**Hand-over note: twisting mini stepper**

The customer sells home fitness equipment and wants a small floor-standing stepper for people who exercise in a living room. The user stands on two pedals and presses them down in turn. As one falls, the other must rise, and the falling foot must also swing outward so that the waist twists. Volume is 50,000 a year.

What they need:

- **User:** up to 120 kg. Either pedal must carry the whole user, and nothing may take a permanent set at 1.5 times that load.
- **Step:** at least 150 mm of travel at the heel, with at least 50 mm of sideways swing.
- **Pedals:** at least 280 x 100 mm each. The foot must not slide off forwards.
- **Pace:** the machine sets it without adjustment. A 70 kg user should settle between 50 and 85 steps a minute, counting each fall of a pedal as one step.
- **Session:** ten minutes without a break, at any permitted weight.
- **End of step:** no metal-to-metal knock at the bottom.
- **Storage:** it lives in a wardrobe, on a floor space of 500 x 450 mm, with the pedals in any position.
- **Mass:** about 7 kg, so that it can be carried in one hand.
- **Floor:** bare wood or carpet, unfastened, without marks.
- **Exercise bands:** customers clip on their own. The snap hooks are up to 6 mm thick, and there must be one place for each hand.
- **Counter:** it shows the steps and can be reset, with no mains lead. Children will be about, so the battery must be out of reach without a tool.

The maker is an ordinary fitness-equipment factory. It can cut, bend, press, machine, weld and coat metal, mould plastics and rubber, and assemble small electronics. Its suppliers cover castings, forgings, extrusions, sintered parts, springs, cables, bearings, hydraulics and fasteners.

## Design

**One sloping axle for step and twist**

The worst case is 1,180 N on one pedal. The foot's pressure sits near the pedal's middle, and a 280 mm pedal behind a pivot puts that about 240 mm back and the heel at 380 mm.

For the twist I could put each pedal on a turntable, but that adds a bearing carrying the full user under each foot. Sloping the pivot axle does it with no extra part. A swing of 50 mm in a 150 mm fall needs atan(50/150) = 18.4 degrees, so I slope both axles 20 degrees, rising outward. The arms swing 29.4 degrees. The heel then travels 380 x cos 20 x 0.506 = 181 mm and moves 66 mm sideways.

Two stub axles welded to the post's sides would put their whole bending moment into a 2.5 mm wall. Instead one 25 mm bright S355 bar, bent to a vee, passes through both walls. Weight and damper thrust together bend it with about 148 N m where it leaves the post. With a section modulus of 1,534 mm³ that is 97 MPa. The two walls, 47.5 mm apart, take the moment as a couple of about 3 kN.

Each arm is 50 x 25 x 1.5 mm tube, coped to a 38 mm sleeve that turns on two flanged acetal bushes. The sleeve is bored after welding, so both seats are in line.

**Letting one pedal lift the other**

A cable over a pulley would work. With 590 N on each pedal, it would pull 590 x 240/95 = 1,490 N if fixed 95 mm behind the pivot. A 4 mm cable for that wants a pulley of some 80 mm, above the arms and beside the shins, and it bends at every step. I use a rocker under the arms. Each arm has a steel pad that rides on one end of it, and weight keeps them together, so no return spring is needed.

The rocker is moulded in 30% glass-filled nylon, 38 mm wide, with webs underneath and two ties over the hub. It turns on acetal bushes round a steel spacer, which an M10 bolt clamps between two upright plates. The pads move about 16 mm sideways as the arms swing and slide on the rocker's ends, so these are crowned and greased, and the pads stay bare.

**Braking the fall**

A friction brake has nearly the same force at any speed, so it would need setting for each user. Oil through an orifice resists with the square of speed, which sets the pace by itself. I put one damper under each arm, from the front cross tube to a clevis 295 mm behind the pivot. Its stroke is 70 mm while the foot falls 114 mm, so 1,180 N on the pedal becomes about 1,920 N in the rod. The ratio varies a little over the stroke, and I size for 1,950 N.

The bore is 25 mm. At 75 mm/s it moves 36.8 cm³/s through a 1.2 x 0.6 mm notch in the piston, at 51 m/s. With a discharge coefficient of 0.75 that makes 2.0 MPa, or about 990 N. A 20 mm bore would need a notch of only 0.37 mm² for the same force, which is harder to hold and easier to block.

For a 70 kg user the rod force is about 1,120 N, so the rod runs at 80 mm/s and a step takes 0.87 s: 69 steps a minute. At 120 kg it is about 90.

On the rising stroke, disc valves in the piston and in the foot of the liner open. The oil that the rod displaces goes to the space between two tubes, where air takes up the change. The rod seal therefore never sees the working pressure.

The outer tube is 50 mm wide because of the heat. A 120 kg user puts 1,180 N x 0.114 m x 1.5 steps a second = 200 W into the oil, which is 60 kJ for each damper in ten minutes. A 38 mm tube, with 90 ml of oil, would reach 120 °C in about nine, and that is as much as the nitrile rod seal stands for a short time. The 50 mm tube holds 190 ml. Its 0.75 kg of steel and 0.16 kg of oil take about 0.68 kJ a degree, so the damper warms by 88 degrees, from 20 to 108 °C, even if the air takes none of the heat.

The arm's swing yaws the damper by more than 10 degrees, too much for a soft bush. Bought ball joints would do, but I make a knuckle from a fork and a barrel with crossed M8 bolts. The same pressed fork serves at the base, so one die makes four a machine.

The stop is a hard rubber bumper under each heel, which lands on the rear cross tube. At that point the rod has about 5 mm in hand.

**The frame under it**

Two 45 mm cross tubes stand 332 mm apart on a 50 x 25 x 3 mm spine. The spine runs on under the post, so it has no butt joint where it bends most; only the post's rear seam crosses its top there. The front tube has a 2.5 mm wall because the damper forks are welded to it; the rear one has 1.2 mm.

The heel reaches up to 30 mm behind the soles of the rear tube's caps, so on these alone, weight set right on its edge could tip the machine. Two short feet, cut from the spine's tube, therefore run back from the rear tube. The soft shoes on them end about 12 mm behind the heel.

**Making and buying**

At 50,000 a year, stock tube is sawn, coped or notched, and welded in jigs. Brackets and plates are pressed from strip with one thickness each. Pedals, rocker, bushes, foot caps and shoes are injection moulded, with even walls. Piston, rod guide and foot valve body are pressed and sintered, so their oil ways cost no machining; only the grooves for O-rings and valve clip are turned, and the guide's bore is reamed. Screws, nuts, O-rings, rivet nuts, magnet, reed sensor and display are bought.

The counter sits in the post's top. A magnet on the right arm passes the reed sensor once a cycle, about 4 mm away at the nearest. Two square barbs lock the case in holes in the post, and a pen must press them in.

**Order of assembly**

1. Weld the spine, rear tube and post, then the front tube, which covers the post's side seams. Thread the axle through the post and weld it; add the rocker plates, forks and rear feet. Coat.
2. Build each damper's liner and rod set, lower it into the dosed outer tube, and roll the rim shut.
3. Fit the foot caps, shoes, rocker and sensor; then spacers, arms and pivot caps.
4. Bolt in the dampers; add the pedals and last the counter.

**Check against the note**

- **120 kg on either pedal, no set at 1.5 times:** missed. The axle reaches 145 MPa, or an estimated 195 with the weight on the heel, against 345 for S355 this thick. At the weld toe by the post's rear corner I estimate 330 MPa at the rated load, so it yields locally at 1.5 times. The rocker's crowns also bed in to a small flat, and the moulded pedals are to be tested.
- **Step and swing:** met, 181 and 66 mm against 150 and 50.
- **Pedal:** met, 313 x 121 mm overall where 280 x 100 is asked, with a raised toe stop. About 255 mm of the length is flat tread.
- **Pace:** 69 steps a minute by calculation; to be tested.
- **Ten minutes:** at most 108 °C in the dampers at 120 kg, by calculation. A 70 kg user, at about 90 W, should manage over twenty; to be tested.
- **No knock:** to be tested. The bumper should sink about 7 mm under 120 kg, leaving the rod some 2 mm.
- **Floor space:** met, 427 x 380 mm of the 500 x 450 allowed, with the pedals in any position.
- **Mass:** missed, about 9.1 kg dry and 9.5 kg with oil. The thick axle, spine and front tube cost it, and so do the wide dampers and the rear feet.
- **Floor:** soft caps and shoes, and no fastening; marking to be tested. The rear shoes end behind the heel, so weight set right on its edge stays within the feet. Stepping off backwards is still to be tried in a tipping test.
- **Bands:** met for fit, a wire loop on each arm with a 12 mm opening for the 6 mm hooks. Their strength isn't shown: the customer must name the bands' pull, and the 4 mm wire and its welds be worked out for it before release.
- **Counter:** partly met. Display and reset button are there; the board's chip, coin cell and cell holder are still to be laid out. The reed closes once for every two steps, so the chip must count double. The barbs need a tool; their hold against a 50 N pull is to be tested.

Fatigue worries me most. I estimate 60,000 full cycles for the post and axle welds at 120 kg, which is only about 130 ten-minute sessions, and 300,000 at 70 kg. First samples go on an endurance rig. The rocker's crowns are wearing parts, and the rod seal must be tried hot.

None of the following is in the model below yet; all three hold up its release.

1. Gusset the post to the spine and thicken its wall round the axle: a cracked weld drops the user. Size both for 1.5 times the load and for the machine's whole life at 120 kg, and prove it on the rig.
2. Put a vented guard round each damper: at 108 °C it burns a child's hand. At the top of the stroke the damper passes about 7 mm from the rocker, so the guard's gap, wall and slots have to be worked out for that room. Then run ten minutes at 120 kg with it on.
3. Ask the customer what mass is acceptable, since all this adds to it, how hard the bands will pull on their loops, and whether the crowns' flat may stay.

design.py (build123d, millimetres) builds the pieces and their assembly, and ends with product, the parts list, where each made piece names the folder of its shop programs. Its other words: bodies: what moves as one, the first standing still; joins: how the copies of a body hold; joints: a tree, each at 0 in the pose drawn; holds_by: the pair that keeps a setting, or hand, or load; stops: copies that meet at the end of a range; loops: pins that close a linkage; couples: gears, screws, belts and cables; cables: drawn only; order: each copy with the way it comes from, and how far; show: about six seconds of the product at work; carries: the load of its use; yearly: how many are made in a year; spec: the ratings, loads, sizes and flows of such a product; turn: leaves its place by turning. Part 1 of 2:

FILE: design.py
"""Twisting mini stepper: two pedal arms on sloping axles, linked by a rocker and braked by two oil dampers."""

from math import asin, atan2, cos, degrees, hypot, radians, sin, sqrt, tan

from build123d import *


# Walls, fits and grades are chosen for a user of 120 kg
RIGHT, LEFT = -1, 1  # the user faces +x
SIDES = (RIGHT, LEFT)
BASE = (Align.CENTER, Align.CENTER, Align.MIN)
HANGING = (Align.CENTER, Align.CENTER, Align.MAX)
PRESS, PLAY, SLIP = 0.09, 0.3, 0.4  # on the diameter: bushes in their seats, plain bearings, plugs in raw tube
END_PLAY, MARGIN, DRAFT = 0.8, 0.2, 0.75  # along a bearing; round an inlay; degrees
DRAW = 0.4  # a spacer is this much shorter than its gap, which the bolt draws shut
M4_CLEAR, M5_CLEAR, M8_CLEAR, M10_CLEAR = 4.5, 5.5, 8.4, 10.5

# Base
WIDTH = 380
TUBE_D, TUBE_X, TUBE_Z = 45, 166, 31
BOX_W, BOX_H, BOX_R = 50, 25, 3  # tube of spine and arms
FRONT_WALL, REAR_WALL, SPINE_WALL, ARM_WALL = 2.5, 1.2, 3, 1.5
SPINE_R = 3.5  # its corners, for the thicker wall
VENT_D = 5  # under the spine
POST_X, POST_W, POST_R, POST_TOP = 164.5, 50, 4, 163
POST_WALL = 2.5
SPINE_TOP, SPINE_END = TUBE_Z + BOX_H / 2, POST_X + POST_W / 2
END_PLUG_L, END_PLUG_T = 12, 1.5  # in the front of the spine
FOOT_D, FOOT_END_D, FOOT_L, FOOT_WALL, FOOT_DISC_D = 62, 52, 42, 2.5, 39
FOOT_SOLE_W, FOOT_RIBS, FOOT_POCKET = 52, 12, 31
FOOT_BORE = TUBE_D - 1  # drawn unstretched
REAR_FOOT_Y, REAR_FOOT_Z, REAR_FOOT_START, REAR_FOOT_END = 116, 18, 172, 226  # of the spine's tube, reaching past the heel
SHOE_L, SHOE_WALL, SHOE_CORNER = 39, 4, 5

# Pivots
SLOPE, APEX_Z = 20, 134
AXLE_D, AXLE_BEND_R, AXLE_TAP_DEPTH, AXLE_DRILL_DEPTH = 25, 60, 18, 24
AXLE_HOLE_W, AXLE_HOLE_L = 25.3, 28.6  # slot in the post, long enough for the bend to pass
SHOULDER, SHOULDER_D, SHOULDER_WALL = 38, 36, 2  # spacer between post and sleeve
SLEEVE_D, SLEEVE_WALL, SLEEVE_L = 38, 2, 78
BUSH_L, BUSH_FLANGE, BUSH_WALL, BUSH_GROOVE = 18, 2.5, 2.8, 4
SLEEVE_START = SHOULDER + BUSH_FLANGE
AXLE_END = SLEEVE_START + SLEEVE_L + BUSH_FLANGE + END_PLAY
AXLE_HOLE_Z = APEX_Z + (POST_W - POST_WALL) / 2 * tan(radians(SLOPE))
CAP_D, CAP_H, CAP_R, CAP_WALL, CAP_RECESS_D, CAP_FLOOR = 39, 10, 7, 2.5, 17, 3

# Arms: x runs from the axle, z from the middle of the tube
ARM_Y, ARM_L = 80, 370
COPE_BACK = 6  # the arm is sawn off this far behind the axle
PIVOT_Z = APEX_Z + ARM_Y * tan(radians(SLOPE))
ANGLE = {RIGHT: -10, LEFT: 17}
PAD_L, PAD_W, PAD_T, PAD_X = 48, 40, 3, -95
LOOP_WIRE, LOOP_R, LOOP_LEG, LOOP_X, LOOP_Z = 4, 8, 18, -31, 23
TAB_W, TAB_T, TAB_REACH, TAB_AT = 20, 3, 38, 43
BUMPER_X, BUMPER_H, BUMPER_TOP_D, BUMPER_D, BUMPER_SOLE = -358, 34.5, 22, 28, 5
BUMPER_SEAT, BUMPER_BORE = 8, 11  # drawn unsqueezed
BUMPER_SHORE_A = 85  # hard, so that it stops the arm before the damper bottoms
COLLAR_D, COLLAR_WALL, COLLAR_L = 7, 0.8, 6  # steel spacer in the bumper
RIVNUT_D, RIVNUT_L, RIVNUT_FLANGE_D, RIVNUT_FLANGE = 7, 11, 10, 1  # M5 rivet nut
RIVNUT_HOLE = 7.2  # with room for the powder coat

# Pedals, in the arm's coordinates
TREAD_Z, PEDAL_WALL = 21, 3
PEDAL_LEVELS = ((-20, -380, -55, 123), (60, -376, -81, 113))  # z, heel, toe, width
HEEL_R, TOE_R, PEDAL_CORNER = 190, 90, 14
SKIRT_EDGE = ((-408, -33), (-362, -7), (-345, -5), (-240, 0), (-85, BOX_H / 2))
CREST_Z, CREST_R, CREST_EDGE = 57, 170, 7
SCOOP_X, SCOOP_LEAN, SCOOP_FILLET, TREAD_EDGE = -107, 13, 15, 2
HEEL_GRIPS, TOE_GRIPS = (-185, 109, 6.4, 13), (-295, 109, 7.7, 9)  # centre, first radius, pitch, count
GRIP_W, GRIP_H, GRIP_SPAN = 3, 1.2, 108
RIB_T, RIB_YS, RIB_XS = 1.8, (20, 42), (-350, -325, -300, -252, -228, -180, -155, -130)
OVAL_X, OVAL_L, OVAL_W, OVAL_END_R, OVAL_CORNER, OVAL_T, OVAL_SUNK = -240, 94, 72, 105, 7, 2.8, 2
STUD_D, STUD_H, STUD_PITCH, STUD_ROWS = 5, 0.9, 12, (6, 7, 6, 7, 6)
OVAL_FLOOR, PEG_D, PEG_L, PEG_BARB, PEG_SPACING = 2.5, 4, 5.5, 0.5, (48, 58)
PEDAL_SCREW_XS, PEDAL_SCREW_Z = (OVAL_X - 32, OVAL_X + 32), 16
TRIM_W, TRIM_TOP, TRIM_CORNER, TRIM_T, TRIM_SUNK, TRIM_STEP = 92, 40, 14, 2, 1.2, 0.3
GLUE_LINE = 0.1

# Rocker
ROCKER_X, ROCKER_Z, ROCKER_W, ROCKER_WALL = 71.5, 87, 38, 4.3
KNOB_Y, KNOB_Z, KNOB_R, KNOB_SWEEP = 79, 20.3, 45, 19  # the arc on which an arm's pad rides
RATIO = 0.9  # degrees of the arms for one of the rocker; the arc keeps it even
CROWN_R, CROWN_EDGE, TIP_R, TIP_SKIRT = 40, 9, 19, 4
KEEL_R, SADDLE_R, SADDLE_Z, ARCH_R, HUB_D = 36, 24, 8.5, 13, 24
TIE_Z, TIE_R, TIE_L = 32, 160, 120  # the side walls, carried across the vee
WEB_T, WEB_YS, WEB_INSET, RIDGE_Z = 2.2, (10.8, 56, 72, 88), 7, 46
PLATE_GAP, PLATE_T, PLATE_W, PLATE_TOP, PLATE_CORNER = 53, 4, 44, 115, 12
THRUST_D = 26  # flange of the bush, between hub and plate
PIN_D, PIN_WALL, HUB_BORE = 14, 1.8, 18  # spacer tube and seat of the bushes
HUB_END = (PLATE_GAP - DRAW - END_PLAY) / 2 - BUSH_FLANGE

# Damper joints
FORK_T, FORK_R, FORK_GAP, FORK_W, FORK_REACH = 2.5, 2.5, 25, 23, 20
CLEVIS_W, CLEVIS_REACH, DOUBLER_L, DOUBLER_W, DOUBLER_T = 22, 16.5, 40, 46, 3
CLEVIS_SKEW = 3.5  # degrees; it squares the bolt to the rod
BRACKET_X, BRACKET_Y, BRACKET_Z = TUBE_X - TUBE_D / 2 - FORK_REACH, 95, 28
ROD_EYE = Vector(-295, 0, -BOX_H / 2 - DOUBLER_T - CLEVIS_REACH)
BARREL_D, BARREL_WALL, BARREL_L = 20, 2, 20
SPACER_D, SPACER_WALL, SPACER_L = 12, 1.8, FORK_GAP - DRAW
JOINT_BUSH_L, JOINT_FLANGE = 9.5, (SPACER_L - END_PLAY - BARREL_L) / 2
KNUCKLE_L = FORK_REACH + BARREL_D / 2
EYE_D, EYE_WALL, EYE_L = 26, 2.5, BARREL_L
EYE_SQUEEZE = 0.4  # on the diameter of the soft bush, drawn unsqueezed

# Damper: z runs from the lower eye toward the rod
# 190 ml of ISO VG 32 oil leave 44 ml of air between the tubes with the rod in, enough for the oil to grow when hot; it is not drawn
BODY_D, BODY_WALL, BODY_END, RIM_R = 50, 1.5, 181, 4  # wide, for oil enough to take up ten minutes' heat
BOTTOM_H, BOTTOM_R = 9, 5
COVER_D, COVER_H, COVER_T, COVER_R, COVER_FLANGE_D = 27, 11, 1, 2, 46.4
NOSE_D, NOSE_H, ROD_D, SHANK_D, SHANK_L = 19, 2, 10, 12, 9
SEAL_LIP_Z, SEAL_SQUEEZE = 3, 1.2  # drawn unsqueezed
SEAL_LIP_T, SEAL_LEG_T, SEAL_GROOVE_Z, SEAL_RELIEF = 2.5, 2.5, 6.5, 0.7
BORE, INNER_WALL, SPIGOT_D = 25, 1, 24.9
LEAD_IN, LEAD_ANGLE = 2, 15  # where an O-ring enters a tube
PLUG_D, PLUG_FLANGE, PLUG_SPIGOT, INTAKE_W, INTAKE_H = 27.8, 3.5, 8.5, 3, 1.5
GUIDE_SPIGOT, GUIDE_FLANGE, GUIDE_STEP, GUIDE_STEP_D, RETURN_W, RETURN_H = 8, 5, 2.7, 43.8, 2, 0.8
ROD_L, ROD_GROUND, STEM_D, STEM_L, STEM_THREAD = 145, ROD_D - 0.1, 6, 21, 11
PISTON_H, GROOVE_D, GROOVE_W = 10, 21.7, 2.6
VALVE_HOLES, VALVE_HOLE_D, VALVE_HOLE_R, CHANNEL_W, CHANNEL_H = 6, 2.5, 7.8, 3, 0.6  # both check valves
DISC_D, DISC_T, DISC_LIFT, DISC_HUB_D, NOTCH_W = 21, 0.4, 0.7, 9.2, 1.2
E_CLIP_D, E_CLIP_T, E_CLIP_HEAD = 7, 0.9, 1.5  # DIN 6799
DISC_ROOM = DISC_T + DISC_LIFT
BODY_BORE = BODY_D - 2 * BODY_WALL
BODY_START = EYE_D / 2 + BOTTOM_H
RIM_GRIP = sqrt((RIM_R - BODY_WALL) ** 2 - (COVER_FLANGE_D / 2 - BODY_D / 2 + RIM_R) ** 2)
COVER_Z = BODY_END - RIM_R + RIM_GRIP - COVER_T  # the rolled rim bears on the flange's edge
GUIDE_Z = COVER_Z - GUIDE_STEP - GUIDE_FLANGE
PLUG_Z = EYE_D / 2 + BODY_WALL
PLUG_H, INNER_START = PLUG_FLANGE + PLUG_SPIGOT, PLUG_Z + PLUG_FLANGE
PLUG_GROOVE_Z, PLUG_TOP = PLUG_H - 3.5, PLUG_H + DISC_ROOM + E_CLIP_T + E_CLIP_HEAD
INNER_L = GUIDE_Z - INNER_START

# Counter: z runs from the top of the post
CASE_TOP, CASE_RECESS, CASE_RECESS_W = 3, 1, 39
CASE_SKIRT, CASE_WALL = 4, 1.5
CLIP_Y, CLIP_W, CLIP_L, CLIP_CATCH, CLIP_BARB, BARB_W, CLIP_HOLE_D = 15, 7, 20, 15, 0.7, 3, 6
CLIP_HOLE_Z = POST_TOP - CLIP_CATCH + PLAY - sqrt(CLIP_HOLE_D ** 2 - BARB_W ** 2) / 2
LIP_L, LIP_W, KEY_X, KEY_W, KEY_H = 4, 20, 15, 6, 5  # thumb lip, and the notch in the post that keys the case
DISPLAY_X, DISPLAY_L, DISPLAY_W, DISPLAY_H, STANDOFF = 4, 22, 28, 3.6, 4
BUTTON_X, BUTTON_D = -13, 6
BOARD_W, BOARD_T, BOARD_CORNER, BOARD_HOLE_D, BOARD_SCREWS = 41, 1.6, 2, 2.4, (32, 34)
MAGNET_D, MAGNET_L, MAGNET_THREAD = 13, 20, 7  # M4 deep pot magnet
SENSOR_D, SENSOR_L, SENSOR_HEAD, SENSOR_BARB = 8, 14, 3, 0.4
LEAD_X, LEAD_YS = 17, (-4, -6)  # the sensor's JST PH socket under the board


def solve(gap, low, high):
    """The value between low and high at which gap is zero."""
    for _ in range(40):
        middle = (low + high) / 2
        low, high = (middle, high) if gap(middle) * gap(low) > 0 else (low, middle)
    return low


def point(place, *xyz):
    return (place * Pos(*xyz)).position


def way(place, *xyz):
    return point(place, *xyz) - place.position


def axle_place(side):
    """z runs outward along the axle, and y points up."""
    return Plane((POST_X, 0, APEX_Z), (-side, 0, 0), (0, side * cos(radians(SLOPE)), sin(radians(SLOPE)))).location


def arm_axis(side):
    return (0, cos(radians(SLOPE)), side * sin(radians(SLOPE)))


def arm_place(side, angle):
    return Location((POST_X, side * ARM_Y, PIVOT_Z), arm_axis(side), angle)


def bumper_gap(angle):
    """From the bumper's sole down to the rear tube."""
    arm = arm_place(RIGHT, angle)
    sole = point(arm, BUMPER_X, 0, -BOX_H / 2 - BUMPER_H)
    return (sole - Vector(-TUBE_X, sole.Y, TUBE_Z)).dot(way(arm, 0, 0, 1)) - TUBE_D / 2


def damper_pose(side, angle):
    """Pitch of the knuckle, yaw of the damper, and the distance between its eyes."""
    eye = point(arm_place(side, angle), ROD_EYE) - Vector(BRACKET_X, side * BRACKET_Y, BRACKET_Z)
    run = hypot(eye.X, eye.Z) - KNUCKLE_L
    return degrees(atan2(eye.Z, -eye.X)), -degrees(atan2(eye.Y, run)), hypot(eye.Y, run)


TILT = (ANGLE[LEFT] - ANGLE[RIGHT]) / 2 / RATIO
LOWEST = solve(bumper_gap, -20, 0)
HIGHEST = ANGLE[LEFT] + ANGLE[RIGHT] - LOWEST
POSE = {s: damper_pose(s, ANGLE[s]) for s in SIDES}

AXLE = {s: axle_place(s) for s in SIDES}
ARM = {s: arm_place(s, ANGLE[s]) for s in SIDES}
BRACKET = {s: Pos(BRACKET_X, s * BRACKET_Y, BRACKET_Z) for s in SIDES}
KNUCKLE = {s: BRACKET[s] * Rot(0, POSE[s][0], 0) for s in SIDES}
WRIST = {s: KNUCKLE[s] * Pos(-KNUCKLE_L, 0, 0) for s in SIDES}
DAMPER = {s: WRIST[s] * Rot(0, 0, POSE[s][1]) * Rot(0, -90, 0) for s in SIDES}
ROD = {s: DAMPER[s] * Pos(0, 0, POSE[s][2] - EYE_D / 2 - ROD_L) for s in SIDES}
TAB = AXLE[RIGHT] * Rot(0, 0, -ANGLE[RIGHT]) * Pos(0, 0, TAB_AT)
MAGNET_FACE = point(TAB, 0, -TAB_REACH, -MAGNET_L)
SENSOR_X, SENSOR_Z = round(MAGNET_FACE.X), round(MAGNET_FACE.Z)
COUNTER = Pos(POST_X, 0, POST_TOP)


def tube(d, wall, length, align=Align.CENTER):
    with BuildPart() as part:
        Cylinder(d / 2, length, align=(Align.CENTER, Align.CENTER, align))
        Hole(d / 2 - wall)
    return part.part


def box_section(w, h, wall, r):
    with BuildSketch() as section:
        RectangleRounded(w, h, r)
        RectangleRounded(w - 2 * wall, h - 2 * wall, r - wall, mode=Mode.SUBTRACT)
    return section.sketch


def turned(points, radii=()):
    """A body of revolution about z through (r, z) points; radii are (point's index, fillet radius)."""
    with BuildPart() as part:
        with BuildSketch(Plane.XZ) as section:
            Polygon(*points, align=None)
            for index, radius in radii:
                fillet(section.vertices().sort_by_distance(points[index])[0], radius)
        revolve(axis=Axis.Z)
    return part.part


def taper(depth, angle):
    return depth * tan(radians(angle))


# ---------------------------------------------------------------- base

TUBE_END = WIDTH / 2 - FOOT_WALL


def make_rear_tube():
    return tube(TUBE_D, REAR_WALL, 2 * TUBE_END)


def make_front_tube():
    """The spine lies in its notch; y runs along it."""
    with BuildPart() as front:
        add(tube(TUBE_D, FRONT_WALL, 2 * TUBE_END), rotation=(90, 0, 0))
        with Locations((0, 0, -BOX_H / 2)):
            Box(2 * TUBE_D, BOX_W, TUBE_D, align=BASE, mode=Mode.SUBTRACT)
    return front.part


def make_spine():
    """It runs on under the post, so that no seam crosses it where it bends most."""
    with BuildPart() as spine:
        with BuildSketch(Plane.YZ.offset(SPINE_END)):
            add(box_section(BOX_W, BOX_H, SPINE_WALL, SPINE_R))
        extrude(amount=-SPINE_END - TUBE_X)
        with Locations((-TUBE_X, 0, 0)):
            Cylinder(TUBE_D / 2, 2 * BOX_W, rotation=(90, 0, 0), mode=Mode.SUBTRACT)
        Cylinder(VENT_D / 2, BOX_H, align=HANGING, mode=Mode.SUBTRACT)
    return spine.part


def make_post():
    with BuildPart() as post:
        with BuildSketch(Plane.XY.offset(SPINE_TOP)):
            add(box_section(POST_W, POST_W, POST_WALL, POST_R))
        extrude(amount=POST_TOP - SPINE_TOP)
        with BuildSketch(Plane.XZ):
            with Locations((0, AXLE_HOLE_Z)):
                SlotOverall(AXLE_HOLE_L, AXLE_HOLE_W, rotation=90)
        extrude(amount=POST_W, both=True, mode=Mode.SUBTRACT)
        with BuildSketch(Plane.XZ):
            with Locations((SENSOR_X - POST_X, SENSOR_Z)):
                Circle(SENSOR_D / 2)
            with Locations((KEY_X, POST_TOP)):
                SlotOverall(2 * KEY_H, KEY_W, rotation=90)
        extrude(amount=POST_W, mode=Mode.SUBTRACT)
        with Locations(*[(end * POST_W / 2, end * CLIP_Y, CLIP_HOLE_Z) for end in SIDES]):
            Cylinder(CLIP_HOLE_D / 2, 4 * POST_WALL, rotation=(0, 90, 0), mode=Mode.SUBTRACT)
    return post.part


def make_axle():
    """One bright bar for both arms, bent in the middle; its legs would meet at the origin."""
    core, floor, thread_end = 6.8 / 2, AXLE_END - AXLE_DRILL_DEPTH, AXLE_END - AXLE_TAP_DEPTH
    ends = [Pos(-POST_X, 0, -APEX_Z) * AXLE[s] for s in SIDES]
    with BuildPart() as axle:
        with BuildLine() as path:
            FilletPolyline(point(ends[0], 0, 0, AXLE_END), (0, 0, 0), point(ends[1], 0, 0, AXLE_END), radius=AXLE_BEND_R)
        with BuildSketch(Plane(ends[0]).offset(AXLE_END)):
            Circle(AXLE_D / 2)
        sweep(path=path.line)
        chamfer([face.edge() for face in axle.faces().filter_by(GeomType.PLANE)], 1)
        with Locations(*ends):
            add(turned([(0, AXLE_END), (4, AXLE_END), (4, thread_end), (core, thread_end), (core, floor), (0, floor - taper(core, 31))]),
                mode=Mode.SUBTRACT)
    return axle.part


def post_side():
    """The post's side, as the axle sees it."""
    return Plane.XY.rotated((SLOPE, 0, 0)).offset(POST_W / 2)


def make_axle_spacer():
    """Its mitred skirt stands on the post, clear of the axle's weld; the sleeve's bush runs on its face."""
    r, bore, ceiling = SHOULDER_D / 2, (AXLE_D + PLAY) / 2, SHOULDER - SHOULDER_WALL
    foot = r + taper(SHOULDER, DRAFT)
    with BuildPart() as spacer:
        add(turned([(foot - SHOULDER_WALL, 0), (foot, 0), (r, SHOULDER), (bore, SHOULDER), (bore, ceiling), (r - SHOULDER_WALL, ceiling)],
                   [(2, 1), (5, 0.8)]))
        split(bisect_by=post_side())
    return spacer.part


def make_rocker_plate():
    """Its hole is the origin, and y points up."""
    with BuildPart() as cheek:
        with BuildSketch() as outline:
            with Locations((0, SPINE_TOP - ROCKER_Z)):
                Rectangle(PLATE_W, PLATE_TOP - SPINE_TOP, align=(Align.CENTER, Align.MIN))
            fillet(outline.vertices().group_by(Axis.Y)[0], PLATE_T / 2)
            fillet(outline.vertices().group_by(Axis.Y)[-1], PLATE_CORNER)
            Circle(M10_CLEAR / 2, mode=Mode.SUBTRACT)
        extrude(amount=PLATE_T)
    return cheek.part


def make_rear_foot():
    """Coped to the rear tube's back, it keeps the machine from tipping when weight is set on the heel's edge."""
    with BuildPart() as foot:
        with BuildSketch(Plane.YZ.offset(-REAR_FOOT_START)):
            add(box_section(BOX_W, BOX_H, SPINE_WALL, SPINE_R))
        extrude(amount=REAR_FOOT_START - REAR_FOOT_END)
        with Locations((-TUBE_X, 0, TUBE_Z - REAR_FOOT_Z)):
            Cylinder(TUBE_D / 2, 2 * BOX_W, rotation=(90, 0, 0), mode=Mode.SUBTRACT)
    return foot.part


def make_shoe():
    """It grips the end of a rear foot, and is drawn unstretched; z runs from the mouth outward, and the sole faces -y."""
    with BuildPart() as shoe:
        with BuildSketch():
            with Locations((0, -REAR_FOOT_Z)):
                RectangleRounded(BOX_W + 2 * SHOE_WALL, REAR_FOOT_Z + BOX_H / 2 + SHOE_WALL, SHOE_CORNER, align=(Align.CENTER, Align.MIN))
        extrude(amount=SHOE_L, taper=DRAFT)
        fillet(shoe.edges().group_by(Axis.Z)[-1], 1.5)
        with BuildSketch():
            RectangleRounded(BOX_W, BOX_H, SPINE_R)
        extrude(amount=SHOE_L - SHOE_WALL, taper=DRAFT, mode=Mode.SUBTRACT)
    return shoe.part


def foot_dome(inset):
    r, shoulder, end = FOOT_D / 2 - inset, FOOT_L / 2, (FOOT_END_D / 2 - inset, FOOT_L - inset)
    with BuildPart() as dome:
        with BuildSketch(Plane.XZ) as section:
            with BuildLine():
                Polyline(end, (0, end[1]), (0, 0), (r, 0))
                side = Line((r, 0), (r - taper(shoulder, 1.5), shoulder))
                TangentArc(side @ 1, end, tangent=side % 1)
            make_face()
            fillet(section.vertices().sort_by_distance(end)[0], 4 - inset)
        revolve(axis=Axis.Z)
    return dome.part

def foot_sole(inset, height):
    length = FOOT_L - 3.5 - inset
    with BuildPart() as sole:
        for z, narrower, lean in ((0, 0, 0), (length, 6, taper(length, DRAFT))):
            with BuildSketch(Plane.XY.offset(z)):
                with Locations((0, inset + lean - TUBE_Z)):
                    RectangleRounded(FOOT_SOLE_W - narrower - 2 * inset, height - 2 * lean, 5 - inset, align=(Align.CENTER, Align.MIN))
        loft(ruled=True)
    return sole.part


def make_foot_cap():
    """A socket for the tube in a ribbed shell; z runs from the mouth outward, and the sole faces -y."""
    bore, floor, socket = FOOT_BORE / 2, FOOT_L - FOOT_WALL, TUBE_D / 2 + 2
    with BuildPart() as pockets:
        add(foot_dome(FOOT_WALL))
        split(bisect_by=Plane.XY.offset(FOOT_POCKET), keep=Keep.BOTTOM)
        add(foot_sole(FOOT_WALL, TUBE_Z / 2))
        Cone(socket, socket + taper(FOOT_L, DRAFT), FOOT_L, align=BASE, mode=Mode.SUBTRACT)
        with BuildSketch():
            with PolarLocations(FOOT_D / 2, FOOT_RIBS):
                Rectangle(FOOT_D / 2, 1.4)
        extrude(amount=FOOT_L, taper=-DRAFT, mode=Mode.SUBTRACT)
    with BuildPart() as cap:
        add(foot_dome(0))
        add(foot_sole(0, TUBE_Z))
        add(pockets.part, mode=Mode.SUBTRACT)
        Cone(bore + taper(floor, DRAFT), bore, floor, align=BASE, mode=Mode.SUBTRACT)
        with Locations((0, 0, FOOT_L)):
            Torus(FOOT_DISC_D / 2, 0.6, mode=Mode.SUBTRACT)
            Sphere(0.8, mode=Mode.SUBTRACT)
    return cap.part


# ---------------------------------------------------------------- arms

def arm_tube(side):
    with BuildPart() as arm:
        with BuildSketch(Plane.YZ.offset(-COPE_BACK)):
            add(box_section(BOX_W, BOX_H, ARM_WALL, BOX_R))
        extrude(amount=COPE_BACK - ARM_L)
        with BuildSketch(Plane((0, 0, 0), z_dir=arm_axis(side))):
            Circle(SLEEVE_D / 2)
        extrude(amount=BOX_W, both=True, mode=Mode.SUBTRACT)
        with Locations(*[(x, 0, 0) for x in PEDAL_SCREW_XS]):
            Cylinder(RIVNUT_HOLE / 2, BOX_H, align=BASE, mode=Mode.SUBTRACT)
        with Locations((BUMPER_X, 0, 0)):
            Cylinder(RIVNUT_HOLE / 2, BOX_H, align=HANGING, mode=Mode.SUBTRACT)
    return arm.part


def make_right_arm():
    return arm_tube(RIGHT)


def make_left_arm():
    return arm_tube(LEFT)


def make_sleeve():
    return tube(SLEEVE_D, SLEEVE_WALL, SLEEVE_L, Align.MIN)

def flanged_bush(bore, seat, length, flange_d, flange, draft=0.55):
    """The flange lies below z = 0; the bore is drafted from its middle to both ends.
    The light fit only keeps it in during assembly: in use, its flange is trapped against the seat's end."""
    r, middle = (seat + PRESS) / 2, (length - flange) / 2
    mouth = bore / 2 + taper(length - middle, draft)
    return turned([(mouth + 0.3, -flange), (flange_d / 2, -flange), (flange_d / 2, 0), (r, 0), (r, length - 1), (r - 0.4, length),
                   (mouth, length), (bore / 2, middle), (mouth, 0.3 - flange)])


def make_pivot_bush():
    """Two grooves round it keep its wall even."""
    with BuildPart() as bush:
        add(flanged_bush(AXLE_D + PLAY, SLEEVE_D - 2 * SLEEVE_WALL, BUSH_L, SLEEVE_D, BUSH_FLANGE))
        with Locations((0, 0, 0.25 * BUSH_L), (0, 0, 0.65 * BUSH_L)):
            add(tube(SLEEVE_D, (SLEEVE_D - AXLE_D) / 2 - BUSH_WALL, BUSH_GROOVE), mode=Mode.SUBTRACT)
    return bush.part


def make_pivot_cap():
    """Clamped to the axle's end, it keeps the sleeve on."""
    r, recess, hub = CAP_D / 2, CAP_RECESS_D / 2, CAP_RECESS_D / 2 + CAP_WALL
    ceiling = CAP_H - CAP_WALL
    return turned([(M8_CLEAR / 2 + 0.2, 0), (hub, 0), (hub + taper(ceiling, 3), ceiling), (r - CAP_WALL - taper(ceiling, 3), ceiling),
                   (r - CAP_WALL, 0), (r, 0), (r - taper(CAP_H, 2), CAP_H), (recess + taper(ceiling, 3), CAP_H),
                   (recess, CAP_FLOOR), (M8_CLEAR / 2, CAP_FLOOR)], [(6, CAP_R), (3, CAP_R - CAP_WALL - 0.5), (2, 1), (7, 0.6), (8, 0.5)])


def plate(length, width, thickness):
    with BuildPart() as part:
        with BuildSketch():
            RectangleRounded(length, width, thickness)
        extrude(amount=thickness)
    return part.part


def make_wear_pad():
    """Its face is left bare, and greased."""
    return plate(PAD_L, PAD_W, PAD_T)


def make_clevis_plate():
    """It spreads the damper's thrust out to the arm's side walls."""
    return plate(DOUBLER_L, DOUBLER_W, DOUBLER_T)


def make_band_loop():
    with BuildPart() as loop:
        with BuildLine(Plane.XZ) as path:
            Line((-LOOP_R, -LOOP_LEG), (-LOOP_R, 0))
            ThreePointArc((-LOOP_R, 0), (0, LOOP_R), (LOOP_R, 0))
            Line((LOOP_R, 0), (LOOP_R, -LOOP_LEG))
        with BuildSketch(Plane((-LOOP_R, 0, -LOOP_LEG))):
            Circle(LOOP_WIRE / 2)
        sweep(path=path.line)
    return loop.part


def make_magnet_tab():
    """The sleeve's axis is the origin."""
    with BuildPart() as tab:
        with BuildSketch() as outline:
            Rectangle(TAB_W, TAB_REACH, align=(Align.CENTER, Align.MAX))
            with Locations((0, -TAB_REACH)):
                Circle(TAB_W / 2)
                Circle(M4_CLEAR / 2, mode=Mode.SUBTRACT)
            Circle(SLEEVE_D / 2, mode=Mode.SUBTRACT)
            fillet(outline.vertices().group_by(Axis.Y)[-1], TAB_T / 2)
        extrude(amount=TAB_T)
    return tab.part


def make_bumper():
    """It hangs below z = 0, with its screw deep in the sole."""
    top, r, seam = BUMPER_TOP_D / 2, BUMPER_D / 2, BUMPER_SOLE - BUMPER_H
    flange, grip = RIVNUT_FLANGE_D / 2 + MARGIN, (COLLAR_D - 0.3) / 2
    return turned([(flange, 0), (top, 0), (r, seam), (r - 0.5, seam), (r - 1, -BUMPER_H), (BUMPER_BORE / 2 + 0.5, -BUMPER_H),
                   (BUMPER_BORE / 2, -BUMPER_SEAT), (grip, -BUMPER_SEAT), (grip, -RIVNUT_FLANGE),
                   (flange, -RIVNUT_FLANGE)], [(4, 3)])


def make_bumper_spacer():
    return tube(COLLAR_D, COLLAR_WALL, COLLAR_L, Align.MIN)


# ---------------------------------------------------------------- pedals

def lens(rear, front, width, rear_r, front_r, corner):
    """An outline with straight sides and bowed ends."""
    def sag(radius):
        return radius - sqrt(radius ** 2 - (width / 2) ** 2)

    a, b, y = rear + sag(rear_r), front - sag(front_r), width / 2
    with BuildSketch() as outline:
        with BuildLine():
            Line((a, -y), (b, -y))
            ThreePointArc((b, -y), (front, 0), (b, y))
            Line((b, y), (a, y))
            ThreePointArc((a, y), (rear, 0), (a, -y))
        make_face()
        fillet(outline.vertices(), corner)
    return outline.sketch


def oval(grow):
    return lens(OVAL_X - OVAL_L / 2 - grow, OVAL_X + OVAL_L / 2 + grow, OVAL_W + 2 * grow, OVAL_END_R + grow, OVAL_END_R + grow, OVAL_CORNER + grow)


def pedal_body(inset):
    """A leaning block with an arched top, scooped out down to the tread so that the toe stop is left."""
    centre = TOE_GRIPS[0]
    reach, rise = SCOOP_X - centre + inset, CREST_Z
    with BuildPart() as body:
        for z, heel, toe, width in PEDAL_LEVELS:
            with BuildSketch(Plane.XY.offset(z)):
                add(lens(heel + inset, toe - inset, width - 2 * inset, HEEL_R - inset, TOE_R - inset, PEDAL_CORNER - inset))
        loft(ruled=True)
        with Locations((0, 0, CREST_Z - CREST_R)):
            Cylinder(CREST_R - inset, 3 * ARM_L, rotation=(0, 90, 0), mode=Mode.INTERSECT)
        fillet(body.faces().sort_by(Axis.Z)[-1].edges(), CREST_EDGE - inset)
        with Locations(Pos(centre, 0, TREAD_Z - inset) * Rot(0, 0, 180)):
            add(turned([(0, 0), (reach, 0), (reach + taper(rise, SCOOP_LEAN), rise), (0, rise)], [(1, SCOOP_FILLET + inset)]), mode=Mode.SUBTRACT)
        if not inset:
            scoop = [f for f in body.faces() if f.geom_type in (GeomType.TORUS, GeomType.CONE) or abs(f.center().Z - TREAD_Z) < 1e-6]
            edges = [e for f in scoop for e in f.edges()]
            fillet([e for e in edges if edges.count(e) == 1], TREAD_EDGE)
    return body.part


def below_skirt():
    """All that lies under the skirt's edge."""
    rear, front = SKIRT_EDGE[0], SKIRT_EDGE[-1]
    with BuildPart() as below:
        with BuildSketch(Plane.XZ):
            Polygon((-2 * ARM_L, -100), (100, -100), (100, front[1]), *SKIRT_EDGE[::-1], (-2 * ARM_L, rear[1]), align=None)
        extrude(amount=ARM_L, both=True)
    return below.part


def toe_face(shift):
    """All that lies behind the pedal's leaning front, moved forward by shift."""
    (z0, _, x0, _), (z1, _, x1, _) = PEDAL_LEVELS
    with BuildPart() as behind:
        with BuildSketch(Plane.XY.offset(z0)):
            with Locations((x0 + shift - TOE_R, 0)):
                Circle(TOE_R)
                Rectangle(2 * TOE_R, 2 * TOE_R, align=(Align.MAX, Align.CENTER), mode=Mode.SUBTRACT)
        extrude(amount=hypot(x1 - x0, z1 - z0), dir=Vector(x1 - x0, 0, z1 - z0).normalized())
    return behind.part


def trim_room(grow, shift, drop=10):
    """What lies in front of the toe, within the trim's outline."""
    with BuildPart() as room:
        with BuildSketch(Plane.YZ.offset(SCOOP_X)) as outline:
            with Locations((0, TRIM_TOP + grow)):
                Rectangle(TRIM_W + 2 * grow, TRIM_TOP + grow - BOX_H / 2 + drop, align=(Align.CENTER, Align.MAX))
            fillet(outline.vertices().group_by(Axis.Y)[-1], TRIM_CORNER + grow)
        extrude(amount=-SCOOP_X)
        add(toe_face(shift), mode=Mode.SUBTRACT)
    return room.part


def make_pedal():
    ceiling, floor, boss = TREAD_Z - PEDAL_WALL, TREAD_Z - OVAL_SUNK, BOX_H / 2 + RIVNUT_FLANGE
    screws = [(x, 0) for x in PEDAL_SCREW_XS]
    with BuildPart() as ribs:
        with BuildSketch(Plane.XY.offset(TREAD_Z)):
            with Locations(*[(x, 0) for x in RIB_XS]):
                Rectangle(RIB_T, 3 * BOX_W)
            with Locations(*[(RIB_XS[-1], side * y) for y in RIB_YS for side in SIDES]):
                Rectangle(ARM_L, RIB_T, align=(Align.MAX, Align.CENTER))
        extrude(amount=-BOX_H, taper=0.6)
        with BuildSketch(Plane.YZ):  # they straddle the arm
            with Locations((0, BOX_H / 2)):
                Trapezoid(BOX_W + 1.4, BOX_H, 89, align=(Align.CENTER, Align.MAX))
        extrude(amount=-ARM_L, mode=Mode.SUBTRACT)
        add(Pos(0, 0, 3) * below_skirt(), mode=Mode.SUBTRACT)
    with BuildPart() as hollow:
        add(pedal_body(PEDAL_WALL))
        add(ribs.part, mode=Mode.SUBTRACT)
        with BuildSketch(Plane.XY.offset(floor - OVAL_FLOOR)):
            add(oval(OVAL_FLOOR))
        extrude(amount=PEDAL_WALL, mode=Mode.SUBTRACT)
        with BuildSketch(Plane.XY.offset(boss)):
            with Locations(*screws):
                Circle(7.5)
        extrude(amount=ceiling - boss, taper=-1, mode=Mode.SUBTRACT)
    with BuildPart() as pedal:
        add(pedal_body(0))
        add(hollow.part, mode=Mode.SUBTRACT)
        add(below_skirt(), mode=Mode.SUBTRACT)
        for (centre, first, pitch, count), toward in ((HEEL_GRIPS, -1), (TOE_GRIPS, 1)):
            with BuildSketch(Plane.XY.offset(TREAD_Z)):
                for radius in (first + k * pitch for k in range(count)):
                    span = GRIP_SPAN - 12 * (centre + toward * radius < -368)  # the last one stops at the heel's corners
                    half = degrees(asin(span / 2 / radius))
                    with BuildLine(mode=Mode.PRIVATE) as arc:
                        CenterArc((centre, 0), radius, 90 - 90 * toward - half, 2 * half)
                    SlotArc(arc.edge(), GRIP_W)
            extrude(amount=GRIP_H, taper=20)
        with BuildSketch(Plane.XY.offset(floor)):
            add(oval(MARGIN))
        extrude(amount=OVAL_T, mode=Mode.SUBTRACT)
        with Locations(*[(x, y, floor) for x, y in screws]):
            CounterBoreHole(M5_CLEAR / 2, 5.25, floor - PEDAL_SCREW_Z)
        with Locations((OVAL_X, 0, floor)), GridLocations(*PEG_SPACING, 2, 2):
            Hole(PEG_D / 2)
        add(trim_room(MARGIN, -TRIM_SUNK), mode=Mode.SUBTRACT)
    return pedal.part


def make_tread_insert():
    """Soft; its barbed pegs pop through the pedal, and it peels out to bare the pedal's screws."""
    floor = TREAD_Z - OVAL_SUNK
    dome = (STUD_D ** 2 / 4 + STUD_H ** 2) / (2 * STUD_H)
    with BuildPart(mode=Mode.PRIVATE) as stud:
        with Locations((0, 0, STUD_H - dome)):
            Sphere(dome)
        split(bisect_by=Plane.XY)
    with BuildPart() as insert:
        with BuildSketch(Plane.XY.offset(floor)):
            add(oval(0))
        extrude(amount=OVAL_T, taper=2)
        fillet(insert.edges().group_by(Axis.Z)[-1], 0.6)
        for row, count in enumerate(STUD_ROWS):
            with Locations((OVAL_X, (row - len(STUD_ROWS) // 2) * STUD_PITCH, floor + OVAL_T)), GridLocations(STUD_PITCH, 0, count, 1):
                add(stud.part)
        peg, catch = PEG_D / 2, -OVAL_FLOOR - MARGIN
        with Locations((OVAL_X, 0, floor)), GridLocations(*PEG_SPACING, 2, 2):
            add(turned([(0, 0), (peg, 0), (peg, catch), (peg + PEG_BARB, catch), (peg - PEG_BARB, -PEG_L), (0, -PEG_L)]))
    return insert.part


def make_toe_trim():
    face = TRIM_T - TRIM_SUNK
    with BuildPart() as trim:
        add(trim_room(0, GLUE_LINE - TRIM_SUNK, drop=-2 * MARGIN))
        add(toe_face(face), mode=Mode.INTERSECT)
        for step in (1, 2):
            add(trim_room(-5 * step, face - step * TRIM_STEP), mode=Mode.SUBTRACT)
    return trim.part


# ---------------------------------------------------------------- rocker

TIP = Vector(KNOB_Y, KNOB_Z) + Vector(sin(radians(KNOB_SWEEP)), cos(radians(KNOB_SWEEP))) * (KNOB_R - TIP_R) + Vector(TIP_R, 0)


def rocker_ridge(inset):
    """One half of the rocker's back, from the saddle over the knob, and down past the rim."""
    knob, saddle = Vector(KNOB_Y, KNOB_Z), Vector(0, SADDLE_Z + SADDLE_R)
    span = knob - saddle
    slant = atan2(span.Y, span.X) + asin((KNOB_R + SADDLE_R) / span.length)
    normal = Vector(-sin(slant), cos(slant))
    with BuildLine() as ridge:
        dip = TangentArc((0, SADDLE_Z - inset), saddle - normal * (SADDLE_R + inset), tangent=(1, 0))
        flank = Line(dip @ 1, knob + normal * (KNOB_R - inset))
        ride = JernArc(flank @ 1, flank % 1, KNOB_R - inset, -degrees(slant) - KNOB_SWEEP)
        end = JernArc(ride @ 1, ride % 1, TIP_R - inset, KNOB_SWEEP - 90)
        Line(end @ 1, (TIP.X - inset, -2 * KEEL_R))
    return ridge.line


def rocker_body(inset):
    """A vee with a low crown, which spreads the pad's load; it is greased there."""
    half, bottom, deep = ROCKER_W / 2 - inset, -2 * KEEL_R, TIP_R - 4
    with BuildPart() as body:
        with BuildSketch(Plane.XZ) as crown:
            with Locations((0, SADDLE_Z - CROWN_R)):
                Circle(CROWN_R - inset)
            with Locations((0, SADDLE_Z - deep)):
                Rectangle(2 * half, 2 * deep, align=(Align.CENTER, Align.MIN), mode=Mode.INTERSECT)
            fillet(crown.vertices().filter_by_position(Axis.Y, SADDLE_Z - deep + 1, SADDLE_Z - inset - 1), CROWN_EDGE - inset)
        sweep(path=Plane.YZ * Wire(rocker_ridge(inset).edges()))
        with BuildSketch(Plane.YZ):
            with BuildLine():
                add(rocker_ridge(deep))
                Polyline((TIP.X - deep, bottom), (0, bottom), (0, SADDLE_Z - deep))
            make_face()
        extrude(amount=half, both=True)
        mirror(about=Plane.XZ)
    return body.part


def below_rocker():
    """All that lies under the rocker's rim."""
    tip = TIP - Vector(0, TIP_SKIRT)
    rise = atan2(tip.Y, tip.X) + asin(KEEL_R / tip.length)
    keel, far = Vector(sin(rise), -cos(rise)) * KEEL_R, tip + Vector(cos(rise), sin(rise))
    with BuildPart() as below:
        with BuildSketch(Plane.YZ):
            with BuildLine():
                TangentArc((0, -KEEL_R), keel, tangent=(1, 0))
                Polyline(keel, far, (far.X + 5, -4 * KEEL_R), (0, -4 * KEEL_R))
                mirror(about=Plane.YZ)
            make_face()
        extrude(amount=ROCKER_W / 2 + 2, both=True)
    return below.part


def rocker_hollow():
    """Open underneath, between cross webs; the two beside the hub are arched, and a rib backs each crown."""
    keel, depth = Plane.XY.offset(-KEEL_R - 1), KEEL_R + KNOB_Z + KNOB_R + 1
    with BuildPart() as webs:
        with BuildSketch(keel):
            with Locations(*[(0, side * y) for y in WEB_YS for side in SIDES]):
                Rectangle(ROCKER_W, WEB_T)
        extrude(amount=depth, taper=-0.6)
        with BuildSketch(Plane.XY.offset(RIDGE_Z)):
            Rectangle(WEB_T, 2 * TIP.X)
        extrude(amount=KNOB_R, taper=-0.6)
        Cylinder(HUB_D / 2, ROCKER_W, rotation=(0, 90, 0))
        Box(ROCKER_W, 2 * WEB_YS[0], KEEL_R, align=BASE)
        add(Pos(0, 0, WEB_INSET / 2) * below_rocker(), mode=Mode.SUBTRACT)
        with Locations((0, 0, WEB_INSET - KEEL_R - ARCH_R)):
            Cylinder(ARCH_R, 2 * KNOB_Y, rotation=(90, 0, 0), mode=Mode.SUBTRACT)
    with BuildPart() as hollow:
        with BuildSketch(keel):
            RectangleRounded(ROCKER_W - 2 * ROCKER_WALL + 0.4, 2 * (TIP.X - ROCKER_WALL) + 2, CROWN_EDGE)
        extrude(amount=depth, taper=0.6)
        add(rocker_body(ROCKER_WALL - 0.3), mode=Mode.INTERSECT)
        add(webs.part, mode=Mode.SUBTRACT)
    return hollow.part


def rocker_well():
    """The room between the ties, above the hub."""
    with BuildPart() as well:
        with BuildSketch():
            Rectangle(ROCKER_W - 2 * ROCKER_WALL, TIE_L)
        extrude(amount=4 * KNOB_R, taper=-0.6)
        Cylinder(HUB_D / 2 - 1, ROCKER_W, rotation=(0, 90, 0), mode=Mode.SUBTRACT)
    return well.part


def rocker_ties():
    """Both side walls run on above the hub, and carry the pull from one end to the other."""
    with BuildPart() as ties:
        with BuildSketch(Plane.YZ):
            Polygon((0, -HUB_D / 2), (TIE_L / 2, KNOB_Z), (TIE_L / 2, KNOB_R), (-TIE_L / 2, KNOB_R), (-TIE_L / 2, KNOB_Z), align=None)
            with Locations((0, TIE_Z + TIE_R)):
                Circle(TIE_R, mode=Mode.SUBTRACT)
        extrude(amount=ROCKER_W / 2, both=True, taper=DRAFT)
        add(rocker_well(), mode=Mode.SUBTRACT)
    return ties.part


def rocker_blank():
    """As moulded, with a drafted pilot hole."""
    end, hub, pilot = HUB_END, HUB_D / 2, HUB_BORE / 2 - 0.4
    with BuildPart() as blank:
        add(rocker_body(0))
        add(below_rocker(), mode=Mode.SUBTRACT)
        add(rocker_ties())
        add(turned([(0, -end), (hub, -end), (hub + taper(end, 1), 0), (hub, end), (0, end)]), rotation=(0, 90, 0))
        add(rocker_hollow(), mode=Mode.SUBTRACT)
        mouth = pilot + taper(end, DRAFT)
        add(turned([(0, -end), (mouth, -end), (pilot, 0), (mouth, end), (0, end)]), rotation=(0, 90, 0), mode=Mode.SUBTRACT)
    return blank.part


def make_rocker():
    with BuildPart() as rocker:
        add(rocker_blank())
        Cylinder(HUB_BORE / 2, PLATE_GAP, rotation=(0, 90, 0), mode=Mode.SUBTRACT)
    return rocker.part


def make_rocker_bush():
    return flanged_bush(PIN_D + PLAY, HUB_BORE, BUSH_L, THRUST_D, BUSH_FLANGE)


def make_rocker_spacer():
    return tube(PIN_D, PIN_WALL, PLATE_GAP - DRAW)


# ---------------------------------------------------------------- damper joints

def u_bracket(width, reach):
    """Its back lies on z = 0, its legs stand up, and the bolt runs along y."""
    with BuildPart() as bracket:
        with BuildSketch(Plane.YZ) as section:
            Rectangle(FORK_GAP + 2 * FORK_T, reach + width, align=(Align.CENTER, Align.MIN))
            fillet(section.vertices().group_by(Axis.Y)[0], FORK_R + FORK_T)
            with Locations((0, FORK_T)):
                RectangleRounded(FORK_GAP, 2 * (reach + width), FORK_R, align=(Align.CENTER, Align.MIN), mode=Mode.SUBTRACT)
        extrude(amount=width / 2, both=True)
        with BuildSketch(Plane.XZ):
            Rectangle(width, reach, align=(Align.CENTER, Align.MIN))
            with Locations((0, reach)):
                Circle(width / 2)
                Circle(M8_CLEAR / 2, mode=Mode.SUBTRACT)
        extrude(amount=FORK_GAP, both=True, mode=Mode.INTERSECT)
    return bracket.part


def make_fork():
    return u_bracket(FORK_W, FORK_REACH)


def make_arm_clevis():
    return u_bracket(CLEVIS_W, CLEVIS_REACH)


def make_knuckle_barrel():
    return tube(BARREL_D, BARREL_WALL, BARREL_L)


def make_barrel_bush():
    return flanged_bush(SPACER_D + PLAY, BARREL_D - 2 * BARREL_WALL, JOINT_BUSH_L, BARREL_D - 1, JOINT_FLANGE)


def make_wrist_bush():
    """In the damper's lower eye. It is hard, so that the knuckle can't fold under the damper's thrust."""
    return flanged_bush(SPACER_D + PLAY, EYE_D - 2 * EYE_WALL, JOINT_BUSH_L, EYE_D - 1, JOINT_FLANGE)


def make_joint_spacer():
    return tube(SPACER_D, SPACER_WALL, SPACER_L)


def make_damper_eye():
    return tube(EYE_D, EYE_WALL, EYE_L)


def make_eye_bush():
    """Hard polyurethane, 55 Shore D, two to the rod's eye. It grips eye and spacer, and twists by the few degrees that the rod swings."""
    return flanged_bush(SPACER_D, EYE_D - 2 * EYE_WALL + EYE_SQUEEZE, JOINT_BUSH_L, EYE_D - 1, (SPACER_L - EYE_L) / 2, draft=0)

# ---------------------------------------------------------------- damper

def make_damper_bottom():
    r, t = BODY_D / 2, BODY_WALL
    return turned([(0, 0), (r, 0), (r, BOTTOM_H), (r - t, BOTTOM_H), (r - t, t), (0, t)], [(1, BOTTOM_R), (4, BOTTOM_R - t)])


def make_outer_tube():
    """Its rim, thinned by the O-ring's lead-in, is rolled over the cover."""
    length, r, bore = BODY_END - RIM_R - BODY_START, BODY_D / 2, BODY_BORE / 2
    with BuildPart() as outer:
        with BuildSketch(Plane.XZ):
            with BuildLine():
                Polyline((bore, length), (bore, 0), (r, 0), (r, length))
                rim = JernArc((r, length), (0, 1), RIM_R, 90)
                grip = JernArc((bore, length), (0, 1), RIM_R - BODY_WALL, 45)
                edge = Line(rim @ 1, rim @ 1 + Vector(0, taper(LEAD_IN, LEAD_ANGLE) - BODY_WALL))
                Line(grip @ 1, edge @ 1)
            make_face()
        revolve(axis=Axis.Z)
    return outer.part


def make_inner_tube():
    """Plain, with a lead-in at both ends. Oil enters and leaves it through plug and guide, so the damper works any way round."""
    bore, outside = BORE / 2, BORE / 2 + INNER_WALL
    mouth = bore + taper(LEAD_IN, LEAD_ANGLE)
    return turned([(mouth, 0), (outside, 0), (outside, INNER_L), (mouth, INNER_L), (bore, INNER_L - LEAD_IN), (bore, LEAD_IN)])


def grooved(blank, z):
    """With the groove for a 21.5 x 2 O-ring."""
    with BuildPart() as part:
        add(blank)
        with Locations((0, 0, z)):
            add(tube(BORE, (BORE - GROOVE_D) / 2, GROOVE_W), mode=Mode.SUBTRACT)
    return part.part


def valve_seat(d, height, hub):
    """Its face at z = 0 has a hub for the disc, and a channel that joins the holes; the body hangs below."""
    with BuildPart() as seat:
        Cylinder(d / 2, height, align=HANGING)
        with PolarLocations(VALVE_HOLE_R, VALVE_HOLES):
            Hole(VALVE_HOLE_D / 2)
        with BuildSketch():
            Circle(VALVE_HOLE_R + CHANNEL_W / 2)
            Circle(VALVE_HOLE_R - CHANNEL_W / 2, mode=Mode.SUBTRACT)
        extrude(amount=-CHANNEL_H, mode=Mode.SUBTRACT)
        Cylinder(DISC_HUB_D / 2, hub, align=BASE)
    return seat.part

def plug_blank():
    with BuildPart() as blank:
        with Locations((0, 0, PLUG_H)):
            add(valve_seat(SPIGOT_D, PLUG_H, PLUG_TOP - PLUG_H))
        add(tube(PLUG_D, (PLUG_D - SPIGOT_D) / 2, PLUG_FLANGE, Align.MIN))
        with BuildSketch():
            with PolarLocations(VALVE_HOLE_R + PLUG_D / 4, VALVE_HOLES):
                SlotCenterToCenter(PLUG_D / 2, INTAKE_W)
        extrude(amount=INTAKE_H, taper=7, mode=Mode.SUBTRACT)
    return blank.part


def make_base_plug():
    """The foot valve: as the rod comes out, it draws oil from the low end of the outer tube. It passes the oil's pressure to the eye."""
    with BuildPart() as plug:
        add(grooved(plug_blank(), PLUG_GROOVE_Z))
        with Locations((0, 0, PLUG_H + DISC_ROOM)):
            add(tube(DISC_HUB_D + 1, (DISC_HUB_D + 1 - E_CLIP_D) / 2, E_CLIP_T + 0.05, Align.MIN), mode=Mode.SUBTRACT)
    return plug.part


def make_rod_guide():
    """Its flange sits on the inner tube at z = 0, and the O-ring on its step. Two grooves return the oil that the rod displaces."""
    bore, spigot, flange, step, top = ROD_D / 2, SPIGOT_D / 2, (BODY_BORE - SLIP) / 2, GUIDE_STEP_D / 2, GUIDE_FLANGE + GUIDE_STEP
    with BuildPart() as guide:
        add(turned([(bore, -GUIDE_SPIGOT), (spigot, -GUIDE_SPIGOT), (spigot, 0), (flange, 0), (flange, GUIDE_FLANGE), (step, GUIDE_FLANGE),
                    (step, top), (bore, top)]))
        with Locations((0, 0, RETURN_H)), PolarLocations(spigot - RETURN_H, 2):
            Box(flange, RETURN_W, 2 * GUIDE_SPIGOT, align=(Align.MIN, Align.CENTER, Align.MAX), mode=Mode.SUBTRACT)
    return guide.part


def make_damper_cover():
    r, t, hole = COVER_D / 2, COVER_T, NOSE_D / 2
    return turned([(COVER_FLANGE_D / 2, 0), (COVER_FLANGE_D / 2, t), (r, t), (r, COVER_H), (hole, COVER_H), (hole, COVER_H - t),
                   (r - t, COVER_H - t), (r - t, 0)], [(2, COVER_R - t / 2), (3, COVER_R + t), (6, COVER_R), (7, COVER_R + t / 2)])


def make_rod_seal():
    """A U-cup: its leg is squeezed onto the guide, its lip grips the rod, and its nose shields the lip.
    The groove between leg and lip takes the rubber that is squeezed aside."""
    r, nose, free, lip = COVER_D / 2 - COVER_T + 0.2, NOSE_D / 2, ROD_D / 2 + SEAL_RELIEF, ROD_D / 2 - 0.3
    shoulder, top = COVER_H - COVER_T, COVER_H + NOSE_H
    leg, back = r - SEAL_LEG_T, lip + SEAL_LIP_T
    return turned([(leg, -SEAL_SQUEEZE), (r, -SEAL_SQUEEZE), (r, shoulder), (nose, shoulder), (nose, top), (free, top),
                   (free, 2 * SEAL_LIP_Z), (lip, 1.5 * SEAL_LIP_Z), (lip, SEAL_LIP_Z), (free, SEAL_LIP_Z / 2), (back, SEAL_LIP_Z / 2),
                   (back, SEAL_GROOVE_Z), (leg, SEAL_GROOVE_Z)], [(2, COVER_R), (4, 1), (11, 1), (12, 1)])


def make_damper_rod():
    """The piston's shoulder is at z = 0."""
    r, stem = ROD_GROUND / 2, STEM_D / 2
    return turned([(0, -STEM_L), (stem - 0.7, -STEM_L), (stem, 0.7 - STEM_L), (stem, 0), (r - 0.3, 0), (r, 1), (r, ROD_L), (0, ROD_L)])


def make_rod_shank():
    """Round the rod's end, it stiffens the weld to the eye."""
    return tube(SHANK_D, (SHANK_D - ROD_D) / 2, SHANK_L, Align.MAX)


def piston_blank():
    """The notch across the valve's seat is the orifice that brakes the falling pedal; it also lets trapped air out."""
    with BuildPart() as blank:
        add(valve_seat(BORE - PLAY, PISTON_H, DISC_ROOM))
        Hole((STEM_D + 0.1) / 2)
        with Locations((0, VALVE_HOLE_R, 0)):
            Box(NOTCH_W, BORE / 2, CHANNEL_H, align=(Align.CENTER, Align.MIN, Align.MAX), mode=Mode.SUBTRACT)
    return blank.part


def make_piston():
    return grooved(piston_blank(), -PISTON_H / 2)


def make_valve_disc():
    """It floats on the hub of piston or plug: the falling pedal shuts it on its seat, and the rising one lifts it clear."""
    return tube(DISC_D, (DISC_D - DISC_HUB_D - PLAY) / 2, DISC_T, Align.MIN)


# ---------------------------------------------------------------- counter

def case_clip():
    """A tongue whose square barb locks in a hole of the post. It keeps the coin cell from children: a pen must press it in while the case is lifted."""
    bore = POST_W / 2 - POST_WALL
    face = bore - SLIP / 2
    with BuildPart() as clip:
        with BuildSketch():
            with Locations((face - CASE_WALL / 2, CLIP_Y)):
                Rectangle(CASE_WALL, CLIP_W)
        extrude(amount=-CLIP_L, taper=0.6)
        with BuildSketch(Plane.XZ.offset(-CLIP_Y)):
            Polygon((face - 0.5, -CLIP_CATCH), (face - 0.5, 1 - CLIP_L), (bore + CLIP_BARB, -CLIP_CATCH - 0.6),
                    (bore + CLIP_BARB, -CLIP_CATCH), align=None)
        extrude(amount=BARB_W / 2, both=True)
    return clip.part
